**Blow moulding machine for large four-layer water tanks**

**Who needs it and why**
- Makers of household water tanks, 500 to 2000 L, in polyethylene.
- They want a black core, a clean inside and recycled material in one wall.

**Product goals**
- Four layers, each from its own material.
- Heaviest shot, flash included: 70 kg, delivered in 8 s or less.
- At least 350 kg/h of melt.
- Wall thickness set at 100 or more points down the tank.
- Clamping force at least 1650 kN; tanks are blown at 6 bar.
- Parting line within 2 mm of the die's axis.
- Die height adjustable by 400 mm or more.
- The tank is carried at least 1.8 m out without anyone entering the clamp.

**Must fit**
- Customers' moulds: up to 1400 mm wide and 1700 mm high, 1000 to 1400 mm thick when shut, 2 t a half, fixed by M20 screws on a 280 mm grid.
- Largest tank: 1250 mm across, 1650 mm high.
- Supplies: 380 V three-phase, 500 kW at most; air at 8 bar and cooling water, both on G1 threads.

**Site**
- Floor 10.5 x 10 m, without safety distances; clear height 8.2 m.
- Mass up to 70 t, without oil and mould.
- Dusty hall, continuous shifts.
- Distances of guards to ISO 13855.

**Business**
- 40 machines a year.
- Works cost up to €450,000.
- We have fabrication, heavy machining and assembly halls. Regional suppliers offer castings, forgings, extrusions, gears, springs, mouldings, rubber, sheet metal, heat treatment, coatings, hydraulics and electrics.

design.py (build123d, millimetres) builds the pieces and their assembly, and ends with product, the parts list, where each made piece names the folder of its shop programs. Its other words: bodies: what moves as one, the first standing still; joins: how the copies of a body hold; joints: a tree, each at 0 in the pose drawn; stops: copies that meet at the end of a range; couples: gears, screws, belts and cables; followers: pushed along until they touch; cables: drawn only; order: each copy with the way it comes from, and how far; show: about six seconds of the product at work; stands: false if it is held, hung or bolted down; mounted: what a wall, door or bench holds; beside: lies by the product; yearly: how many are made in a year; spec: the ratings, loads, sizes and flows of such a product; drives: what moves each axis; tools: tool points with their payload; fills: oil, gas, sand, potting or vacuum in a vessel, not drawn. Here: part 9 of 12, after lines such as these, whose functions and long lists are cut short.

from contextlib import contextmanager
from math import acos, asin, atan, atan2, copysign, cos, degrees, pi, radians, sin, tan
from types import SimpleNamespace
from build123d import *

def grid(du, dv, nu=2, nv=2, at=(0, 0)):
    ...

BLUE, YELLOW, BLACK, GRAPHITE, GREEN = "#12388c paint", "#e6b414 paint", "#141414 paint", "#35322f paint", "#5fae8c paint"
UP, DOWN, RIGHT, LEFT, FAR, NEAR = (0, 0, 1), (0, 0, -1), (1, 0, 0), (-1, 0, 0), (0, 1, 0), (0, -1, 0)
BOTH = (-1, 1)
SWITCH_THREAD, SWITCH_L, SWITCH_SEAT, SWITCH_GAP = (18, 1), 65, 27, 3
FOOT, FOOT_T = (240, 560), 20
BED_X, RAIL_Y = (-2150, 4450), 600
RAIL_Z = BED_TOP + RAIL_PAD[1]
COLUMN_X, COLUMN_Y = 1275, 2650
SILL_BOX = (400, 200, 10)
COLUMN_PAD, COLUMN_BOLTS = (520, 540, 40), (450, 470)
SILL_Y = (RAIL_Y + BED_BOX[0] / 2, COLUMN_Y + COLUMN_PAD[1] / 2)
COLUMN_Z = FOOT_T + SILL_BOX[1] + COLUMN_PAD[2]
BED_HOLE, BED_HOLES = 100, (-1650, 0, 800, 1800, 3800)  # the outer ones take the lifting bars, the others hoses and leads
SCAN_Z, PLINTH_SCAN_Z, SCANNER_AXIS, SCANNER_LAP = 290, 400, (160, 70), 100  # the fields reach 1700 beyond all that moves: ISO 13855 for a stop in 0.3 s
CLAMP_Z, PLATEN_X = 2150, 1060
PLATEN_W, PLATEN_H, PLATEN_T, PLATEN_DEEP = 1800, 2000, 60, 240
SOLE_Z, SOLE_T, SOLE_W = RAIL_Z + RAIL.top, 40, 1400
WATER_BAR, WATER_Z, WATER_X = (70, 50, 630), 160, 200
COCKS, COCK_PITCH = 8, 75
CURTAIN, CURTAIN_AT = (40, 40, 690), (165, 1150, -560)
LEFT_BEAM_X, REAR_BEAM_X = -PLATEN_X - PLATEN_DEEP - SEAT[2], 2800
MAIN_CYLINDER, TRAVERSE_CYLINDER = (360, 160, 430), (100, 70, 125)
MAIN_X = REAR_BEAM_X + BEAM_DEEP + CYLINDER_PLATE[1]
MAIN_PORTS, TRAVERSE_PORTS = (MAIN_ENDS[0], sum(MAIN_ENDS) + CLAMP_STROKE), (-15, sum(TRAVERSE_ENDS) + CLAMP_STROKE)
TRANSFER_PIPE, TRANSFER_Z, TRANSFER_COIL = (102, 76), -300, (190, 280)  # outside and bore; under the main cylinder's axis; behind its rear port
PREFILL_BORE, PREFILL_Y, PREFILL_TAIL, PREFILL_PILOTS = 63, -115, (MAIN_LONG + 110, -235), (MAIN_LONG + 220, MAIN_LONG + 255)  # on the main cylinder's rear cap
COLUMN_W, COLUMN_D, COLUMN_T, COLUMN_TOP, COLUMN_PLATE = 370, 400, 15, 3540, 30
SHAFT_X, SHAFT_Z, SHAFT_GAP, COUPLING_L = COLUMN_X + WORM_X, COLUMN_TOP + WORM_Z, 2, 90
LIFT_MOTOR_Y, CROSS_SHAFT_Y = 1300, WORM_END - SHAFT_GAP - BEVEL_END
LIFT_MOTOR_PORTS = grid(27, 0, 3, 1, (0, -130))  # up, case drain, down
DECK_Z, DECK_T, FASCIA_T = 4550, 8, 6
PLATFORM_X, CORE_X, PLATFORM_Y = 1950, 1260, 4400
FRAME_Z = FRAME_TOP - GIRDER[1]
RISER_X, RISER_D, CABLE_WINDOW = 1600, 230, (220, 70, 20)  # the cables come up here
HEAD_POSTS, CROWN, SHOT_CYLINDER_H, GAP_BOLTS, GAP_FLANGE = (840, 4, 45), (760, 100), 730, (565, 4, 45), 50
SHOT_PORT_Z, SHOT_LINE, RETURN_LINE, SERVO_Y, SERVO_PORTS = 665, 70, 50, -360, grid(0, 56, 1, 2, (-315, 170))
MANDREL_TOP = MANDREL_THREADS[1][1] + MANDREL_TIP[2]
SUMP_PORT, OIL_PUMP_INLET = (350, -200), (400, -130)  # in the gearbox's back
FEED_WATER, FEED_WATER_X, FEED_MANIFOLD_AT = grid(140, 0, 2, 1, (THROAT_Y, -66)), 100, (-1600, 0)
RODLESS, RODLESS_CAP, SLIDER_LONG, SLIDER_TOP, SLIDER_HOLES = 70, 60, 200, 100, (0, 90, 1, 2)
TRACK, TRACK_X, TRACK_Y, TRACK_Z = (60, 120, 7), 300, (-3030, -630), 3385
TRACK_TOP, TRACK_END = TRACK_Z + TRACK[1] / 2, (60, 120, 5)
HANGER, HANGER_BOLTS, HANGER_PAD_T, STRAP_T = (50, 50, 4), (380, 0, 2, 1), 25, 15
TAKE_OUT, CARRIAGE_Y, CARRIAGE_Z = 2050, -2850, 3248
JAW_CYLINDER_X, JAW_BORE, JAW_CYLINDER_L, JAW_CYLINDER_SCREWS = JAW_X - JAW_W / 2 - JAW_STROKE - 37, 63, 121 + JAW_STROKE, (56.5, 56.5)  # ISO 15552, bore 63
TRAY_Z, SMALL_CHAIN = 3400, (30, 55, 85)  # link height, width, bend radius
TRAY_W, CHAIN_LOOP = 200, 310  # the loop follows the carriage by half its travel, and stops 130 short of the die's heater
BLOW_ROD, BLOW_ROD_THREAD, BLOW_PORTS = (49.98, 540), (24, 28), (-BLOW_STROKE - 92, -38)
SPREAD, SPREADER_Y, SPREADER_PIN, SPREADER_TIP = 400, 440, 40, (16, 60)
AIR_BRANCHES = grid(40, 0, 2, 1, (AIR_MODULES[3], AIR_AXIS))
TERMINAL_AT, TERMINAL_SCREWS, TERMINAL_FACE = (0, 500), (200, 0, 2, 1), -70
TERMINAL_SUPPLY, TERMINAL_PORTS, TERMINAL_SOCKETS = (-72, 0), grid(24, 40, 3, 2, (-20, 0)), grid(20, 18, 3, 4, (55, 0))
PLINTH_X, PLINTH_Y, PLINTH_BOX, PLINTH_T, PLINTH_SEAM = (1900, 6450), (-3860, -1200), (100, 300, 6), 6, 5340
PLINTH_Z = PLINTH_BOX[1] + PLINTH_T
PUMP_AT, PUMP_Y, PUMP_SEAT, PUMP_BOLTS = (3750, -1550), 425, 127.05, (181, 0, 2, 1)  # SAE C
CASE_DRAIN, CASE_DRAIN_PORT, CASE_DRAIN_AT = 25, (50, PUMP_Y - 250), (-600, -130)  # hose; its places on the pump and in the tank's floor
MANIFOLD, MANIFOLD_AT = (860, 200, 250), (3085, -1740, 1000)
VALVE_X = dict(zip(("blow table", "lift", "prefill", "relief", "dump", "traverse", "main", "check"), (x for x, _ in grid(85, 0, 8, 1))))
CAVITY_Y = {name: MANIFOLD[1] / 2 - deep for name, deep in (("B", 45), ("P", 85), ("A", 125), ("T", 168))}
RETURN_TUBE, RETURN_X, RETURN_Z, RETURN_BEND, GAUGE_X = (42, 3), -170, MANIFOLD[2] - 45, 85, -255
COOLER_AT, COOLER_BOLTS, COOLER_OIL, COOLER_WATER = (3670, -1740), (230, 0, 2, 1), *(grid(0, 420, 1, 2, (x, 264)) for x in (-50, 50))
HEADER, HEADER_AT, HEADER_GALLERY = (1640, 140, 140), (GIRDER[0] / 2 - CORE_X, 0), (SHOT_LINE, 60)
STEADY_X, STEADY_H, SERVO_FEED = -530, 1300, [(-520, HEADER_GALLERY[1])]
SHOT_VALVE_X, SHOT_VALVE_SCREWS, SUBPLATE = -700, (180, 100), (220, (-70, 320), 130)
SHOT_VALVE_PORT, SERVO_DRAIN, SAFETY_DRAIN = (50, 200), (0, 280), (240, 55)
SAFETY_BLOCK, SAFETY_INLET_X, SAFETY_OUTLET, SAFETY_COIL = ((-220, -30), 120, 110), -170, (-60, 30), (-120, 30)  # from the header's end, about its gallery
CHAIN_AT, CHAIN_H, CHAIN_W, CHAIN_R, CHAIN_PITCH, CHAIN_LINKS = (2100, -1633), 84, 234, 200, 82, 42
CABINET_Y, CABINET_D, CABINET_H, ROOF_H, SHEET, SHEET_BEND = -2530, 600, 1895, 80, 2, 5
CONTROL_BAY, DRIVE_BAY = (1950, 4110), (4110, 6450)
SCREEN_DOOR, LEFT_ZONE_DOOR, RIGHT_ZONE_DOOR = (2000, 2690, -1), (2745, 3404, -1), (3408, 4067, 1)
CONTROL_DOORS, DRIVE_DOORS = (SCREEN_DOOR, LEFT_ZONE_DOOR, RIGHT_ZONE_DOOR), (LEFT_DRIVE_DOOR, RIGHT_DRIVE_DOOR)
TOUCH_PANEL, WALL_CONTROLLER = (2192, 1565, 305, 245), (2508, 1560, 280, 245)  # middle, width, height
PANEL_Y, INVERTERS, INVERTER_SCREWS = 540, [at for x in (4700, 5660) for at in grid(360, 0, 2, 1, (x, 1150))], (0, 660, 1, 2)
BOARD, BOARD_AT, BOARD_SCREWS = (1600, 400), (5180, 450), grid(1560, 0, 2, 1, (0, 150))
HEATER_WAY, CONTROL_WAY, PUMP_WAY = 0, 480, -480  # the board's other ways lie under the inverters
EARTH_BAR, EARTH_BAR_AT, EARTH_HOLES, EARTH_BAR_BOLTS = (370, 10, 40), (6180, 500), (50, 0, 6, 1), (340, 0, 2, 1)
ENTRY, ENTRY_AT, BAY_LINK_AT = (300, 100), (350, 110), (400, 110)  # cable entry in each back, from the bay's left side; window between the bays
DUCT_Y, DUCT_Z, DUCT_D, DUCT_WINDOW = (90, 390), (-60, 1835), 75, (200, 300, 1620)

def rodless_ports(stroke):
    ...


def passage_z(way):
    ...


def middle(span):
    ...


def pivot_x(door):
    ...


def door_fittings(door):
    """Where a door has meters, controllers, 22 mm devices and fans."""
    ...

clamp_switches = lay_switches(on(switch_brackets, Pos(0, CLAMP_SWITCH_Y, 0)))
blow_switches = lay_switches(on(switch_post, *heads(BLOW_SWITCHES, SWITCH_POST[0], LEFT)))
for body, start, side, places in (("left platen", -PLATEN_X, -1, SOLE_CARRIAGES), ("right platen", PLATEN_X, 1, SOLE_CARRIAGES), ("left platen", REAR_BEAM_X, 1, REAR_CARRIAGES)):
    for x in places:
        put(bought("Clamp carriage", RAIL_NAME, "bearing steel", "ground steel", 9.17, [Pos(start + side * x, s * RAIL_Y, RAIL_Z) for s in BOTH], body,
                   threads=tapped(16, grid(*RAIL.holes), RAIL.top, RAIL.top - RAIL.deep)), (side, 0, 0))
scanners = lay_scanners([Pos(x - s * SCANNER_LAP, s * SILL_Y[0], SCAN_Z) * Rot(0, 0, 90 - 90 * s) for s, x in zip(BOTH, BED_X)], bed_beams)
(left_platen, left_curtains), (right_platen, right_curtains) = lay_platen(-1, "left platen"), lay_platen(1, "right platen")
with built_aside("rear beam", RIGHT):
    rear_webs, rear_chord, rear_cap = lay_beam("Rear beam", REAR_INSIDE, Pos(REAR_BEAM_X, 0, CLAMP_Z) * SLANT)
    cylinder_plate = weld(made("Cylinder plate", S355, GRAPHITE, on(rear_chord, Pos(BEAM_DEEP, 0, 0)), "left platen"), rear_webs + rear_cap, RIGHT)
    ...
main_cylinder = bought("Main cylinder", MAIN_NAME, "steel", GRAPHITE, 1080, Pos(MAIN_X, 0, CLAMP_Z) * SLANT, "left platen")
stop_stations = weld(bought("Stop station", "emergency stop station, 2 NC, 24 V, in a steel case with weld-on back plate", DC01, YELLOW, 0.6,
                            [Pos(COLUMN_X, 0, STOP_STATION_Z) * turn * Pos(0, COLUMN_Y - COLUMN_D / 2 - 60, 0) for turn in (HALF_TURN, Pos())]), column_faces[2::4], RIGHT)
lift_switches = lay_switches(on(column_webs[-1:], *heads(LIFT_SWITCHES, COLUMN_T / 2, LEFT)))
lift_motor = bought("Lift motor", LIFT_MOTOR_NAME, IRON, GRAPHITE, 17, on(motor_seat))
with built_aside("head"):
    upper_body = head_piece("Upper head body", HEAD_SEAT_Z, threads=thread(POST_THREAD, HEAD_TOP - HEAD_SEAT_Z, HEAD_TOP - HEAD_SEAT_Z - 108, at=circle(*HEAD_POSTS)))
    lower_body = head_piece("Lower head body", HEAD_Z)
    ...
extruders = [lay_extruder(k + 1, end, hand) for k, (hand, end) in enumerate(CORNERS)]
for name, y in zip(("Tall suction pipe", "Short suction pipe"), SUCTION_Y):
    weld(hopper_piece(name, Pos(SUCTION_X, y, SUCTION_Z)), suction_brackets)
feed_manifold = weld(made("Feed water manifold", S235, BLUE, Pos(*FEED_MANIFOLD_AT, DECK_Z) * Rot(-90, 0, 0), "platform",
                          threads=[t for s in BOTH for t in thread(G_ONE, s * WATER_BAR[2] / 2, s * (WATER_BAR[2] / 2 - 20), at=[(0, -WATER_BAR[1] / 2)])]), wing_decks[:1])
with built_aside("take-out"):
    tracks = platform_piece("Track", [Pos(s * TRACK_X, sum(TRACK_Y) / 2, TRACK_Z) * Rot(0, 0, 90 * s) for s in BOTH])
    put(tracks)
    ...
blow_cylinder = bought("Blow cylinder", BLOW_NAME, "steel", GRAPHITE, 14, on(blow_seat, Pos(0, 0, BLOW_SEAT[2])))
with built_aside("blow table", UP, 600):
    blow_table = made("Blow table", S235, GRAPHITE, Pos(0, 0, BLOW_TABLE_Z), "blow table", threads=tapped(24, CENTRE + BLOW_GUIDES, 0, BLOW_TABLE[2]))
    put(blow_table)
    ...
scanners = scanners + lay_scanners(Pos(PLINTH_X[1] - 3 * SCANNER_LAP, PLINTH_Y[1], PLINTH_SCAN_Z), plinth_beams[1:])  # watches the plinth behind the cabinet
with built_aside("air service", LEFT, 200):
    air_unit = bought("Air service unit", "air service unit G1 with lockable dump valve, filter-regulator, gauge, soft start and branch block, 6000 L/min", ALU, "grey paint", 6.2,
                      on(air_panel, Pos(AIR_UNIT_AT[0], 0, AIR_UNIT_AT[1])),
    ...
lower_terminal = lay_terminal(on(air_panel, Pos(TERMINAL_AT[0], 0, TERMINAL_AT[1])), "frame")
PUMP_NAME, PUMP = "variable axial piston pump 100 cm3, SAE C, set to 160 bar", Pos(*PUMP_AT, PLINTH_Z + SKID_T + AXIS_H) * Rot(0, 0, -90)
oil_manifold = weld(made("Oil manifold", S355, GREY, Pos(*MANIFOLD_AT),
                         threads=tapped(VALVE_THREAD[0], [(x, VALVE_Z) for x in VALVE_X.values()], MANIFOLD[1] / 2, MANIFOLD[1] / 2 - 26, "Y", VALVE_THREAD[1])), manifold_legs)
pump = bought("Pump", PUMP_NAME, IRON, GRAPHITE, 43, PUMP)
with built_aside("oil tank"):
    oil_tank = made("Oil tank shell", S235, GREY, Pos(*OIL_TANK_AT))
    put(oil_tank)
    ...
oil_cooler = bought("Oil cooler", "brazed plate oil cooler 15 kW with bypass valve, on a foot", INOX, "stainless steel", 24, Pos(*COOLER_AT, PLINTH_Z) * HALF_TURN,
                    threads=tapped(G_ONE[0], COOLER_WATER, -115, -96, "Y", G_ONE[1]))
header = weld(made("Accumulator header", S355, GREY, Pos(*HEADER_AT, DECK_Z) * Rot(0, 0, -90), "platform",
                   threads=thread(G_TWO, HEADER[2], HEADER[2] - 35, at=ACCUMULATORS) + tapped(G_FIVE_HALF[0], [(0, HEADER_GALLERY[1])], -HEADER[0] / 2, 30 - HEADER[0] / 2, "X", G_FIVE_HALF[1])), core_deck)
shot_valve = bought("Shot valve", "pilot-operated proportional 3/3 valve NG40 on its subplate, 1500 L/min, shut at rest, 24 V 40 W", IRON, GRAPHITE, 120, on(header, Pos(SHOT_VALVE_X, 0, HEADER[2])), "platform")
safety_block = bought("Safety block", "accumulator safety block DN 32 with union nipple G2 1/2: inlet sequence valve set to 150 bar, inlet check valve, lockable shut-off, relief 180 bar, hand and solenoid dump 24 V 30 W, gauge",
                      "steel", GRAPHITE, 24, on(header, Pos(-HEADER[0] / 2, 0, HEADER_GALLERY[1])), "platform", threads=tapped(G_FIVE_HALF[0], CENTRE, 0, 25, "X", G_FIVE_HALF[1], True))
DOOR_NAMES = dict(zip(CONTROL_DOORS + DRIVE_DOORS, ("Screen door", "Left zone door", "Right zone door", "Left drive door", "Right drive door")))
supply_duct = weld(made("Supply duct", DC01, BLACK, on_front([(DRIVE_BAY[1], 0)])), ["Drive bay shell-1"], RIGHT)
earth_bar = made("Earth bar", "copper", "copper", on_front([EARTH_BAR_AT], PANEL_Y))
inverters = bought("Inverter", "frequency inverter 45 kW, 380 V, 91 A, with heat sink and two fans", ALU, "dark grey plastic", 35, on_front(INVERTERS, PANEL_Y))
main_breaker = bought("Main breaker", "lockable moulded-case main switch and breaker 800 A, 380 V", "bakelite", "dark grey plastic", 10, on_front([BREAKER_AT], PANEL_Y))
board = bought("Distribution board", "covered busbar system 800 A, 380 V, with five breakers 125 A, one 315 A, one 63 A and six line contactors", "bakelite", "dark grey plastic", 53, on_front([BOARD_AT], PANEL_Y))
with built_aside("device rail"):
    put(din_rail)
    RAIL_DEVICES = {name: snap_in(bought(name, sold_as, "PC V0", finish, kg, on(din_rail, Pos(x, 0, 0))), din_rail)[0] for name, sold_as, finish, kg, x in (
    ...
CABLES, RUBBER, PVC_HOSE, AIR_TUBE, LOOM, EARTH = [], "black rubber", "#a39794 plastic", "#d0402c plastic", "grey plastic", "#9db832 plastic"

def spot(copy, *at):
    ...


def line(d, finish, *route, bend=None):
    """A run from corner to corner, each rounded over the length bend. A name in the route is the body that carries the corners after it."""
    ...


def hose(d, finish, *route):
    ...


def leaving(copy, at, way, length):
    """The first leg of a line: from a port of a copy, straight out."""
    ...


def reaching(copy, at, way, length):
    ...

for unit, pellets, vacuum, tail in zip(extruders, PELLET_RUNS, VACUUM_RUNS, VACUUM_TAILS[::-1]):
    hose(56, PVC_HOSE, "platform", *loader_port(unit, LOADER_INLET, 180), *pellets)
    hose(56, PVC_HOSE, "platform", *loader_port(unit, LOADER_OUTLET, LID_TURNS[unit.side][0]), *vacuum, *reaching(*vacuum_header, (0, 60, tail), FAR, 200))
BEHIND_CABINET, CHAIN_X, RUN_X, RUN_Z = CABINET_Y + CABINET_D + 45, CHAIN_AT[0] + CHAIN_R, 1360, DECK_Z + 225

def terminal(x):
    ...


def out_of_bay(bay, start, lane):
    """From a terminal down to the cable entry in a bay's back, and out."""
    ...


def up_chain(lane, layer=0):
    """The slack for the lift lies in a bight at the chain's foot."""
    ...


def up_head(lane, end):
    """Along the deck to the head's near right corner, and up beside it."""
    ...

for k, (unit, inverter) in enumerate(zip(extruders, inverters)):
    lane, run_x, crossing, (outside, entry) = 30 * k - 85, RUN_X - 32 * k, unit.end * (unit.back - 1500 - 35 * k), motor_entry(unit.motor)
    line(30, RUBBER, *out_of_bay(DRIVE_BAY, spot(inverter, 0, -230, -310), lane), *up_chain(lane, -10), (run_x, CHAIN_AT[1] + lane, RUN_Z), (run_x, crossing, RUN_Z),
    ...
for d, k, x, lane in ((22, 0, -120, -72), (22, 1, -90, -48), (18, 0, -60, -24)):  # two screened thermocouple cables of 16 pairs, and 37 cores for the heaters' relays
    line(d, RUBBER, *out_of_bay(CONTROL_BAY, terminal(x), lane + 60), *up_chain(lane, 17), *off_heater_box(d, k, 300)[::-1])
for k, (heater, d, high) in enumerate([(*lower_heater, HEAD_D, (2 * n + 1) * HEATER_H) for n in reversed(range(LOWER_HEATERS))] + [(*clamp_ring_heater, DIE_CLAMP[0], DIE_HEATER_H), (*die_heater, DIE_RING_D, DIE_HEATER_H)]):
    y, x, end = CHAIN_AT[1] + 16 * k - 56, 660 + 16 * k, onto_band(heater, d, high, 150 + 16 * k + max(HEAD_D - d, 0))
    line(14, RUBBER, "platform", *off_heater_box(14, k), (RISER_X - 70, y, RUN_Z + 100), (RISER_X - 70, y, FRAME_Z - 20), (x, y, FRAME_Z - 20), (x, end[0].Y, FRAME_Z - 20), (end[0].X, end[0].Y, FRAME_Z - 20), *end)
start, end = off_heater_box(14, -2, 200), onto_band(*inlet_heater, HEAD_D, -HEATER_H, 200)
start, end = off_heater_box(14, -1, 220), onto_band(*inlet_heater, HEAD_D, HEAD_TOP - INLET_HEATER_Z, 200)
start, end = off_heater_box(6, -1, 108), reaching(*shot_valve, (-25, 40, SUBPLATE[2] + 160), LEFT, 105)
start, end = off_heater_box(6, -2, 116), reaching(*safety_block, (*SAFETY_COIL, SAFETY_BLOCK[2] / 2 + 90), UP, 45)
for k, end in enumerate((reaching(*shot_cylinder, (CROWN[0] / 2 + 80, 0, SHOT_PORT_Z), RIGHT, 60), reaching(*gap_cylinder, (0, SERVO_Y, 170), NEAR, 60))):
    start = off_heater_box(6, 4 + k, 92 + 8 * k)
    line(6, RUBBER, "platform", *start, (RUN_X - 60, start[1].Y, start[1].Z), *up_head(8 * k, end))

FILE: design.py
# In the cabinet: supply, feeds and earth, and a loom to each row of devices in the doors
def through_bays(start, lane, end):
    y, z = CABINET_Y + BAY_LINK_AT[0] + lane, PLINTH_Z + BAY_LINK_AT[1] + 25
    return ["frame", *start, (start[-1].X, y, z), (end[0].X, y, z), *end]


def on_rail(name, x, z, length):
    """A wire's last leg, into the top or the underside of a device on the rail."""
    return reaching(RAIL_DEVICES[name], (x, -35, z), (0, 0, copysign(1, z)), length)


def door_rows(door):
    """Each row of like devices: how deep they reach behind the door, and their places."""
    screens = [(TOUCH_PANEL[0], WALL_CONTROLLER[1]), WALL_CONTROLLER[:2]] * (door == SCREEN_DOOR)
    return [(deep, sorted((at for at in places if at[1] == z), reverse=door[2] > 0))
            for deep, places in zip((50, 80, 48, 100, 55), (*door_fittings(door), screens)) for z in sorted({z for _, z in places})]


def up_duct(d, lane, top, reach):
    return ["frame", *(spot(*supply_duct, x, middle(DUCT_Y) + lane, z) for x, z in ((SHEET + d / 2, DUCT_Z[0]), (50, top), (-reach, top)))]


for n in (-1, 0, 1):  # three cables of 4 x 240 in parallel, into the main breaker and on to the busbars
    line(60, RUBBER, *up_duct(60, 65 * n, 1710, 230 - 70 * n), *reaching(*main_breaker, (70 * n, -60, 105), UP, 305))
    start, end = leaving(*main_breaker, (70 * n, -60, -105), DOWN, 250), reaching(*board, (BOARD[0] / 2 - 150 + 70 * n, -60, 35 - BOARD[1] / 2), NEAR, 230 - 70 * n)
    line(60, RUBBER, "frame", *start, (start[1].X, end[0].Y, end[0].Z + 300), (start[1].X, end[0].Y, end[0].Z), *end)
line(28, EARTH, *up_duct(28, -80, 1560, 160), *reaching(*earth_bar, (125, -EARTH_BAR[1], 0), NEAR, 200))
line(30, RUBBER, *through_bays([*leaving(*board, (PUMP_WAY, -160, 150), NEAR, 110), spot(*board, PUMP_WAY, -270, -260)], -45, on_rail("Pump starter", -60, -75, 250)))
for inverter, (x, _) in zip(inverters, INVERTERS):
    line(30, RUBBER, "frame", spot(*board, x - BOARD_AT[0], -135, 190), spot(inverter, 0, -135, -310))
line(30, RUBBER, *through_bays([*leaving(*board, (CONTROL_WAY, -130, -5), NEAR, 140), spot(*board, CONTROL_WAY, -270, -260)], 70, on_rail("Breaker row", 130, -42.5, 250)))
line(8, LOOM, *through_bays(on_rail("Safety relay", 0, -50, 250)[::-1], 15, reaching(*board, (INVERTERS[0][0] - BOARD_AT[0] - 60, -80, 110), LEFT, 120)))  # the contactors' coils
line(10, EARTH, *through_bays(leaving(*earth_bar, (-125, -EARTH_BAR[1], 0), NEAR, 60), 45, on_rail("Terminal row", 240, -30, 250)))
bus = [spot(inverter, 0, -150, 314) for inverter in inverters]
line(8, LOOM, *through_bays(on_rail("Terminal row", 220, -30, 250)[::-1], 30, [bus[0] - Vector(200, 0, 0), bus[0], bus[-1]]))
for k, (d, source, load) in enumerate((
    (6, ("Safety relay", 0, 50), ("Pump starter", -60, 75)),
    (6, ("PLC", 100, 62.5), ("Pump starter", -30, 75)),
    (6, ("Power supply", -10, 62.5), ("Guard controller", -20, 50)),
    (8, ("PLC", 140, 62.5), ("Guard controller", 0, 50)),
    (8, ("Guard controller", 20, 50), ("Terminal row", 150, 30)),
    (8, ("Breaker row", -80, 42.5), ("Power supply", 25, 62.5)),
    (10, ("Breaker row", 135, 42.5), ("Terminal row", -220, 30)),
    (6, ("Power supply", -25, 62.5), ("PLC", 190, 62.5)),
    (6, ("Power supply", 0, 62.5), ("Safety relay", -10, 50)),
    (8, ("Safety relay", 10, 50), ("Terminal row", -100, 30)),
    (20, ("PLC", 0, 62.5), ("Terminal row", 50, 30)),
)):
    line(d, LOOM, "frame", *on_rail(*source, 150 + 15 * k - source[2])[::-1], *on_rail(*load, 150 + 15 * k - load[2]))
for k, (door, deep, row) in enumerate((door, *row) for door in DOOR_NAMES for row in door_rows(door)):
    x, z, start = pivot_x(door) - door[2] * (70 + k % 4 * 9), PLINTH_Z + 700 + 9 * k, on_rail("Terminal row", 10 * k - 240, -30, 270 - 9 * k)[::-1]
    hinge = [Vector(x, CABINET_Y + y, z - 150 * (door in DRIVE_DOORS)) for y in (480, 240, 140)]
    backs = [Vector(u, CABINET_Y + deep + 4, PLINTH_Z + v) for u, v in dict.fromkeys((row[0], row[-1]))]
    run = through_bays(start, -10 * (k % 2), hinge[:2]) if door in DRIVE_DOORS else ["frame", *start, *hinge[:2]]
    line(8, LOOM, *run, DOOR_NAMES[door].lower(), hinge[2], (x, hinge[2].Y, backs[0].Z), *backs)

# Oil: from the tank through pump and check valve to the manifold, and back through cooler and filter
OIL_DROP = Vector(PLATFORM_X + 60, 2250, DECK_Z + 160)


def off_manifold(x, way):
    """From a port in the underside down, and out to the plinth's edge."""
    start = leaving(*oil_manifold, (x, CAVITY_Y[way], 0), DOWN, 440 - CAVITY_Y[way])
    return ["frame", *start, (start[1].X, PLINTH_Y[1] - 50, start[1].Z)]


def off_gallery(way, length):
    return leaving(*oil_manifold, (MANIFOLD[0] / 2, CAVITY_Y[way], passage_z(way)), RIGHT, length)


def round_bed(lane):
    return [(3100, PLINTH_Y[1] + 150 + lane, PLINTH_Z + 100), (3500, PLINTH_Y[1] + 200 + lane, 30), (BED_X[1] + 450 - lane, PLINTH_Y[1] + 200 + lane, 30), (BED_X[1] + 450 - lane, 1200 - lane, 30)]


def up_to_deck(foot_x, lane):
    """A bight from the floor takes up the lift."""
    return [(foot_x + 250, OIL_DROP.Y, 30), (foot_x + 100, OIL_DROP.Y, 1700), "platform", *(OIL_DROP + Vector(x, lane, z) for x, z in ((-90, -1050), (0, 0), (-350, 0))), (1550 - lane, 1800, DECK_Z + 30)]


hose(CASE_DRAIN, RUBBER, "frame", *leaving(*pump, (*CASE_DRAIN_PORT, 90), UP, 200), *reaching(*oil_tank, (*CASE_DRAIN_AT, 0), DOWN, 200))
start, end = leaving(suction_valve, (0, 0, -160), DOWN, 210), reaching(*pump, (0, PUMP_Y - 130, 105), UP, 340)
line(80, RUBBER, "frame", *start, *end)
start, end = spot(*pump, 0, PUMP_Y - 317, 0), reaching(*oil_manifold, (VALVE_X["check"], CAVITY_Y["A"], 0), DOWN, MANIFOLD_AT[2] - PUMP.position.Z)
line(42, RUBBER, "frame", start, (end[0].X, start.Y, start.Z), *end)
start, (outlet, inlet) = off_gallery("T", 205), (leaving(*oil_cooler, (x, -115, z), NEAR, reach) for (x, z), reach in zip(COOLER_OIL, (195, 110)))
line(42, GRAPHITE, "frame", *start, start[1] - Vector(0, 0, 170), inlet[1] + Vector(0, 0, 175), *inlet[::-1])
end = reaching(*oil_manifold, (RETURN_X, MANIFOLD[1] / 2, RETURN_Z), FAR, 210)
line(42, GRAPHITE, "frame", *outlet, (outlet[1].X, outlet[1].Y, end[0].Z), *end)

# Hoses to the clamp's cylinders, round the bed's end to the platform and the lift motor, and to the blow cylinder
for k, (way, x, y) in enumerate(zip("BA", MAIN_PORTS, (-245, -365))):
    hose(48, RUBBER, *off_manifold(VALVE_X["main"], way), (3700, -1100, 600 - 60 * k), (4500 + 600 * k, -1000, 600), "left platen", (MAIN_X + x + 200, -300, 700), *reaching(*main_cylinder, (x, y, 0), NEAR, 200))
for k, plug in enumerate(((MAIN_PORTS[1] + 180, 0, 0), (MAIN_PORTS[1] + TRANSFER_COIL[1], 0, TRANSFER_Z))):
    x = MANIFOLD_AT[0] + 250 + 10 * k
    hose(8, RUBBER, *out_of_bay(CONTROL_BAY, terminal(90 + 10 * k), 100 + 10 * k), (x, BEHIND_CABINET, PLINTH_Z + 10), (x, -1140, PLINTH_Z + 10), (5200, -1050 - 10 * k, 500),
         "left platen", (MAIN_X + plug[0] + 100, -300, 700), *reaching(*main_cylinder, plug, RIGHT, 100))
for k, (way, x, z) in enumerate(zip("BA", TRAVERSE_PORTS, (-90, -TRAVERSE_CYLINDER[2] / 2))):
    top = leaving(*oil_manifold, (VALVE_X["traverse"], CAVITY_Y[way], MANIFOLD[2]), UP, 200 + 60 * k)
    for j, (cylinder, start) in enumerate(zip(traverse, (off_manifold(VALVE_X["traverse"], way), ["frame", *top, *((top[1].X, PLINTH_Y[1] - 100, z) for z in (top[1].Z, 750))]))):
        end = reaching(cylinder, (x, 0, z), DOWN, 300)
        hose(32, RUBBER, *start, (top[1].X + 400 * k - 200, -1050, 700 + 50 * j), (REAR_BEAM_X + x - 150, -950, 750 + 50 * j), "left platen", (REAR_BEAM_X + x - 60, end[0].Y, 950), *end)
tail = reaching(*main_cylinder, (PREFILL_TAIL[0], PREFILL_TAIL[1] + 20, 0), NEAR, 500)
hose(80, RUBBER, "frame", *leaving(prefill_valve, (0, 0, -160), DOWN, 330), spot(prefill_valve, -30, 650, -490), "left platen", (tail[0].X - 100, -650, 1000), *tail)
for k, (way, x) in enumerate(zip("AB", PREFILL_PILOTS)):
    hose(16, RUBBER, *off_manifold(VALVE_X["prefill"], way), (3700, -1150, 480 - 20 * k), (5300, -1100, 480 - 20 * k), "left platen", (MAIN_X + x + 100, -300, 700),
         *reaching(*main_cylinder, (x, PREFILL_Y - 40, 0), NEAR, 200))
start, end = off_gallery("P", 275), reaching(*safety_block, (SAFETY_INLET_X, SAFETY_BLOCK[1] / 2, 0), FAR, 500)
hose(52, RUBBER, "frame", *start, *((start[1].X, PLINTH_Y[1] + y, z) for y, z in ((-110, start[1].Z), (-110, PLINTH_Z + 150), (200, PLINTH_Z - 50))), (4200, PLINTH_Y[1] + 200, 30), *round_bed(0)[2:],
     *up_to_deck(1520, 0), (1550, end[0].Y, DECK_Z + 30), *end)
start, end = leaving(*return_valve, (0, 0, -130), DOWN, 240), reaching(*shot_valve, (0, SUBPLATE[1][1], SUBPLATE[2] / 2 - 10), FAR, 200)
hose(60, RUBBER, "frame", *start, (start[1].X + 100, PLINTH_Y[1] + 260, 30), *round_bed(60)[2:], *up_to_deck(1820, 60), (1490, 1300, DECK_Z + 90), (1490, 900, DECK_Z + 90), (-300, 900, DECK_Z + 40), *end)
for k, (way, x, z) in enumerate(zip("AB", (150, 170), BLOW_PORTS)):
    hose(16, RUBBER, *off_manifold(VALVE_X["blow table"], way), (2650, -760 - 20 * k, PLINTH_Z + 50), (x, -760 - 20 * k, 250), (x, -760, RAIL_Z + 60), (x, -420, RAIL_Z + 60),
         spot(*blow_cylinder, x, -420, z - 40), *reaching(*blow_cylinder, (45, 0, z), RIGHT, x - 45))
for k, source in enumerate(((VALVE_X["lift"], "A"), (GAUGE_X, "T"), (VALVE_X["lift"], "B"))):
    y, z, x = COLUMN_Y - COLUMN_D / 2 - 50, 2885 + 75 * k, 560 + 40 * k
    line(25, GRAPHITE, *off_manifold(*source), *round_bed(130 + 30 * k), (1700, y - 30 * k, 30), (1600, y - 30 * k, 300), (1600, y - 30 * k, z), (x, y, z), (x, y, COLUMN_TOP + 220 + 30 * k),
         (SHAFT_X + 200, y - 500, COLUMN_TOP + 220 + 30 * k), (SHAFT_X + 200, LIFT_MOTOR_Y + 200, COLUMN_TOP + 220 + 30 * k), *reaching(*lift_motor, (85, *LIFT_MOTOR_PORTS[k]), RIGHT, 115))

# Steel pipes from the shot valve to the shot cylinder, from the safety block to the return, and between the shot station and the die gap's servo valve
start, end = spot(*shot_valve, *SHOT_VALVE_PORT, SUBPLATE[2]), reaching(*shot_cylinder, (-CROWN[0] / 2, 0, SHOT_PORT_Z), LEFT, 330)
line(89, GRAPHITE, "platform", start, (start.X, start.Y, end[0].Z), *end)
start, end = spot(*safety_block, *SAFETY_OUTLET, SAFETY_BLOCK[2] / 2), spot(*shot_valve, -SUBPLATE[0] / 2, *SAFETY_DRAIN)
line(25, GRAPHITE, "platform", start, (start.X, start.Y, end.Z), (end.X, start.Y, end.Z), end)
for start, at in zip((leaving(*shot_valve, (*SERVO_DRAIN, SUBPLATE[2]), UP, 500), leaving(*header, (SERVO_FEED[0][0], HEADER[1] / 2, HEADER_GALLERY[1]), FAR, 250)), SERVO_PORTS):
    end = spot(*gap_cylinder, -60, *at)
    line(30, GRAPHITE, "platform", *start, (start[1].X, end.Y, start[1].Z), (start[1].X, end.Y, end.Z), end)

# Each gearbox's pump draws from its sump
for unit in extruders:
    sump, inlet = (leaving(unit.gearbox, (unit.hand * x, -30, z), NEAR, 55) for x, z in (SUMP_PORT, OIL_PUMP_INLET))
    line(18, GRAPHITE, "platform", *sump, *inlet[::-1])

# Water: from the manifold on the platform through both bores of each feed housing, and back
for k, unit in enumerate(extruders):
    near_side, far_side = ([leaving(unit.feed, (s * unit.end * FEED_WATER_X, *at), (s * unit.end, 0, 0), 110 - 25 * j) for j, at in enumerate(FEED_WATER)] for s in (1, -1))
    line(20, RUBBER, "platform", *far_side[0], *far_side[1][::-1])
    for j, end in enumerate(near_side):
        n, crossing = k + len(extruders) * j, unit.end * (unit.back - 1830 - 24 * (2 * (k % 2) + j))
        start, x = leaving(*feed_manifold, (0, -WATER_BAR[1], grid(0, COCK_PITCH, 1, COCKS)[n][1]), NEAR, RUN_Z - DECK_Z - WATER_BAR[1]), FEED_MANIFOLD_AT[0] + 130 + 22 * n
        line(20, RUBBER, "platform", *start, (x, start[1].Y, RUN_Z), (x, crossing, RUN_Z), (end[1].X, crossing, RUN_Z), *end[::-1])


# Air: from the service unit to the blow pin, and through the two valve terminals to spreaders, take-out and jaws
def off_terminal(copy, at, length):
    return leaving(copy, (at[0], TERMINAL_FACE, at[1]), NEAR, length)


def toward_bed(start, y):
    """From the air panel down to the plinth, over its edge and into the lane beside the bed."""
    return ["frame", *start, (start[-1].X, start[-1].Y, PLINTH_Z + 25), (start[-1].X, PLINTH_Y[1] + 60, PLINTH_Z + 25), (start[-1].X, y, LANE_Z)]


def onto_table(start, x, y, z):
    """The bight before the blow table's near end takes up its stroke."""
    return [*toward_bed(start, y), (-200, y, LANE_Z), "blow table", (-200, y, z), (x, y, z)]


LANE_Y, LANE_Z = -SILL_Y[0] - 110, FOOT_T + SILL_BOX[1] + 20
supply = off_terminal(lower_terminal, TERMINAL_SUPPLY, 60)
line(12, AIR_TUBE, "frame", *leaving(*air_unit, (*AIR_BRANCHES[0], -58), DOWN, 150), supply[1] + Vector(0, 0, 120), *supply[::-1])
branch, supply = leaving(*air_unit, (*AIR_BRANCHES[1], -58), DOWN, 270), off_terminal(upper_terminal, TERMINAL_SUPPLY, 60)
line(12, RUBBER, "frame", *branch, (branch[1].X, BEHIND_CABINET, branch[1].Z), *up_chain(93)[:-1], (RISER_X - 100, CHAIN_AT[1] + 93, FRAME_Z - 30), (supply[1].X, CHAIN_AT[1] + 93, FRAME_Z - 30),
     supply[1] + Vector(0, 150, 0), *supply[::-1])
tail = reaching(*blow_elbow, (43, -40, 0), NEAR, 300)
hose(35, RUBBER, *onto_table(leaving(*blow_valve, (-62, 0, -65), DOWN, 300), tail[0].X, LANE_Y - 195, tail[0].Z), *tail)
for k, barrel in enumerate(spreaders):
    for j, (y, z) in enumerate(rodless_ports(SPREAD)):
        inlet, lane = reaching(barrel, (RODLESS / 2 + 15, y, z), RIGHT, 40 + 12 * j), 12 * (2 * k + j)
        line(10, AIR_TUBE, *onto_table(off_terminal(lower_terminal, TERMINAL_PORTS[2 * k + j], 40 + lane), inlet[0].X, LANE_Y - 165 + lane, inlet[0].Z), *inlet, bend=100)
    reed = reaching(barrel, (RODLESS / 2, 0, 10), RIGHT, 65)
    line(5, RUBBER, *onto_table(off_terminal(lower_terminal, TERMINAL_SOCKETS[k], 90 + 6 * k), reed[0].X, LANE_Y - 115 + 6 * k, reed[0].Z), *reed, bend=100)
for k, (y, z) in enumerate(rodless_ports(TAKE_OUT)):
    inlet, valve, x = reaching(*take_out_cylinder, (RODLESS / 2 + 15, y, z), RIGHT, 60), off_terminal(upper_terminal, TERMINAL_PORTS[1 - k], 90), HANGER[0] + 15 - TRACK_X
    line(10, RUBBER, "platform", *valve, (x, valve[1].Y, valve[1].Z), (x, valve[1].Y, TRACK_TOP + 20), (inlet[0].X, valve[1].Y, TRACK_TOP + 20), (inlet[0].X, valve[1].Y, inlet[0].Z), *inlet)
valve, inlet, y = off_terminal(upper_terminal, TERMINAL_PORTS[4], 50), reaching(*mandrel, (0, 0, MANDREL_TOP - 22), UP, 90), CHAIN_AT[1] + 60
*run, above, inside = up_head(20, inlet)
line(10, RUBBER, "platform", *valve, (valve[1].X, y, FRAME_Z - 45), (RISER_X - 70, y, FRAME_Z - 45), (RISER_X - 70, y, RUN_Z + 40), (RUN_X - 60, y, RUN_Z + 40), *run, "mandrel", above, inside)  # support air
socket, reed = off_terminal(upper_terminal, TERMINAL_SOCKETS[1], 110), spot(*take_out_cylinder, -RODLESS / 2, -110, 10)
line(5, RUBBER, "platform", *socket, (TRACK_X - 60, reed.Y, socket[1].Z), (TRACK_X - 60, reed.Y, reed.Z), reed)
for d, at, x in ((10, TERMINAL_PORTS[2], -14), (10, TERMINAL_PORTS[3], 0), (5, TERMINAL_SOCKETS[3], 14)):
    valve, inlet = off_terminal(upper_terminal, at, 70 - x), reaching(*take_out_chain, (x, -40, 15), NEAR, 120)
    line(d, RUBBER, "platform", *valve, (TRACK_X - 85 + x, inlet[0].Y, valve[1].Z), (TRACK_X - 85 + x, inlet[0].Y, TRACK_TOP + 30 + x), (inlet[0].X, inlet[0].Y, TRACK_TOP + 30 + x), *inlet)

for cylinder in jaw_cylinders:
    for x, droop in ((-16, 0), (16 - JAW_CYLINDER_L, 70)):
        inlet, side = reaching(cylinder, (x, -37.5, 0), NEAR, 45), TRACK_X + TRAY_W
        line(12, AIR_TUBE, "take-out", (side - 2, CARRIAGE_Y - 40, TRAY_Z + 95), (side + 20, CARRIAGE_Y + 300, TRAY_Z + 40), (side + 20, CARRIAGE_Y + 620, CARRIAGE_Z - droop),
             (TRACK_X + 130, inlet[0].Y, CARRIAGE_Z - 15), (inlet[0].X + 90, inlet[0].Y, CARRIAGE_Z - 20), *inlet, bend=200)


# Signals: the blow valve and the end switches are plugged into the lower terminal, and a bus links both terminals to the PLC.
# The open clamp's switch and a reed switch of the take-out go straight to the guard controller, to mute the near curtain
def from_safety(device, k, lane, y):
    """From a safety device on the rail, over the plinth and into the lane beside the bed."""
    x, z = PLINTH_X[0] + 15 + 10 * k, PLINTH_Z + 10
    return [*out_of_bay(CONTROL_BAY, spot(RAIL_DEVICES[device], 20 * (k % 2) - 10, -45 - 15 * (k // 2), -50), lane), (x, BEHIND_CABINET, z), (x, PLINTH_Y[1] + 80, z), (x, y, LANE_Z)]


for k, (switch, hole) in enumerate(zip(blow_switches + clamp_switches + lift_switches, (BED_HOLES[n] for n in (1, 1, 2, 3, 3, 3)))):
    plug, x = reaching(switch, (0, 0, -SWITCH_L), DOWN, 20 + 6 * (k % 2)), hole + 6 * k - 15
    if switch in lift_switches:
        run = [(x, SILL_Y[0] + 40, LANE_Z), (plug[0].X, SILL_Y[0] + 40, LANE_Z - 15), (COLUMN_X + 290, COLUMN_Y - 400, LANE_Z - 15), (COLUMN_X + 290, COLUMN_Y, COLUMN_Z + 45), (plug[0].X, COLUMN_Y, COLUMN_Z + 45)]
    elif switch in blow_switches:
        run = [(x, -420, LANE_Z), (x, -420, RAIL_Z + 15), (plug[0].X, -420, RAIL_Z + 15), (plug[0].X, plug[0].Y, RAIL_Z + 15)]
    else:
        run = [(x, plug[0].Y, LANE_Z), (plug[0].X, plug[0].Y, LANE_Z)]
    y = LANE_Y - 6 * k
    source = from_safety("Guard controller", 5, -60, y) if switch == clamp_switches[1] else toward_bed(off_terminal(lower_terminal, TERMINAL_SOCKETS[2 + k], 102 + 6 * k), y)
    line(5, RUBBER, *source, (x, y, LANE_Z), *run, *plug)
reed = Vector(RODLESS / 2, CHAIN_AT[1] - 9, TRACK_TOP - 10)
line(5, RUBBER, *from_safety("Guard controller", 6, -52, 0)[:-3], *up_chain(-9, 18)[:-1], *((x, reed.Y, FRAME_Z - 30) for x in (RISER_X - 100, TRACK_X - 80)), (TRACK_X - 80, reed.Y, reed.Z), reed)
socket, coil = off_terminal(lower_terminal, TERMINAL_SOCKETS[11], 90), reaching(*blow_valve, (-62, -25, 85), NEAR, 65)
line(5, RUBBER, "frame", *socket, (coil[0].X, coil[0].Y, socket[1].Z + 150), *coil)
socket = off_terminal(lower_terminal, TERMINAL_SOCKETS[8], 30)
line(9, RUBBER, *out_of_bay(CONTROL_BAY, spot(RAIL_DEVICES["PLC"], 100, -60, -62.5), -70), (socket[1].X, BEHIND_CABINET, PLINTH_Z + 110), (socket[1].X, socket[1].Y, PLINTH_Z + 110), *socket[::-1])
socket, bus = off_terminal(lower_terminal, TERMINAL_SOCKETS[9], 45), off_terminal(upper_terminal, TERMINAL_SOCKETS[8], 40)
line(9, RUBBER, "frame", *socket, (socket[1].X, BEHIND_CABINET, socket[1].Z), *up_chain(-92, 18)[:-1], (RISER_X - 100, CHAIN_AT[1] - 92, FRAME_Z - 30), (bus[1].X, CHAIN_AT[1] - 92, FRAME_Z - 30),
     bus[1] + Vector(0, 80, 0), *bus[::-1])

# Light curtains: each far one is cascaded to the near one, whose lead rolls in a loop beside the bed and goes to the guard controller
for k, (body, (near, far)) in enumerate((("left platen", left_curtains), ("right platen", right_curtains))):
    guest, host, lead = (leaving(copy, (x, 0, -CURTAIN[2] / 2), DOWN, drop) for copy, x, drop in ((far, 0, 45), (near, 9, 45), (near, -9, 60)))
    x, y = BOTH[k] * (PLATEN_X + PLATEN_DEEP + 6), LANE_Y - 50 - 10 * k
    line(6, RUBBER, body, *guest, (x, guest[1].Y, guest[1].Z), (x, host[1].Y, host[1].Z), *host[::-1])
    line(8, RUBBER, *from_safety("Guard controller", k, -90 - 10 * k, y), (x - 500, y, LANE_Z),
         body, (x - 500, y, SOLE_Z + 100), (x, y, SOLE_Z + 100), (x, y, lead[1].Z), (x, lead[1].Y, lead[1].Z), *lead[::-1], bend=80)

# So do the scanners' leads, under their fields
SCANNER_RUNS = ([(BED_X[0] + 100, LANE_Y + 20, LANE_Z)], [(BED_HOLES[4], LANE_Y + 30, LANE_Z), (BED_HOLES[4], -LANE_Y, LANE_Z)], [(PLINTH_SEAM, PLINTH_Y[1] + 70, LANE_Z)])
for k, (scanner, run) in enumerate(zip(scanners, SCANNER_RUNS)):
    line(8, RUBBER, *from_safety("Guard controller", 2 + k, 118 + 9 * k, run[0][1]), *run, *reaching(scanner, (SCANNER_AXIS[0] - 75, SCANNER_AXIS[1], -70), LEFT, 100))

# The stop stations on the columns go to the safety relay
for k, station in enumerate(stop_stations):
    x, y, foot, gland = BED_HOLES[3] - 20, LANE_Y - 72 - 10 * k, BOTH[k] * (COLUMN_Y - COLUMN_PAD[1] / 2 - 40), reaching(station, (0, 30, -40), DOWN, 700)
    run = [(x, y, LANE_Z), (x, -LANE_Y, LANE_Z), (COLUMN_X, -LANE_Y, LANE_Z)] if k else [(COLUMN_X, y, LANE_Z)]
    line(8, RUBBER, *from_safety("Safety relay", 6 + k, -110 - 10 * k, y), *run, (COLUMN_X, foot, LANE_Z), (COLUMN_X, foot, COLUMN_Z + 120), *gland)
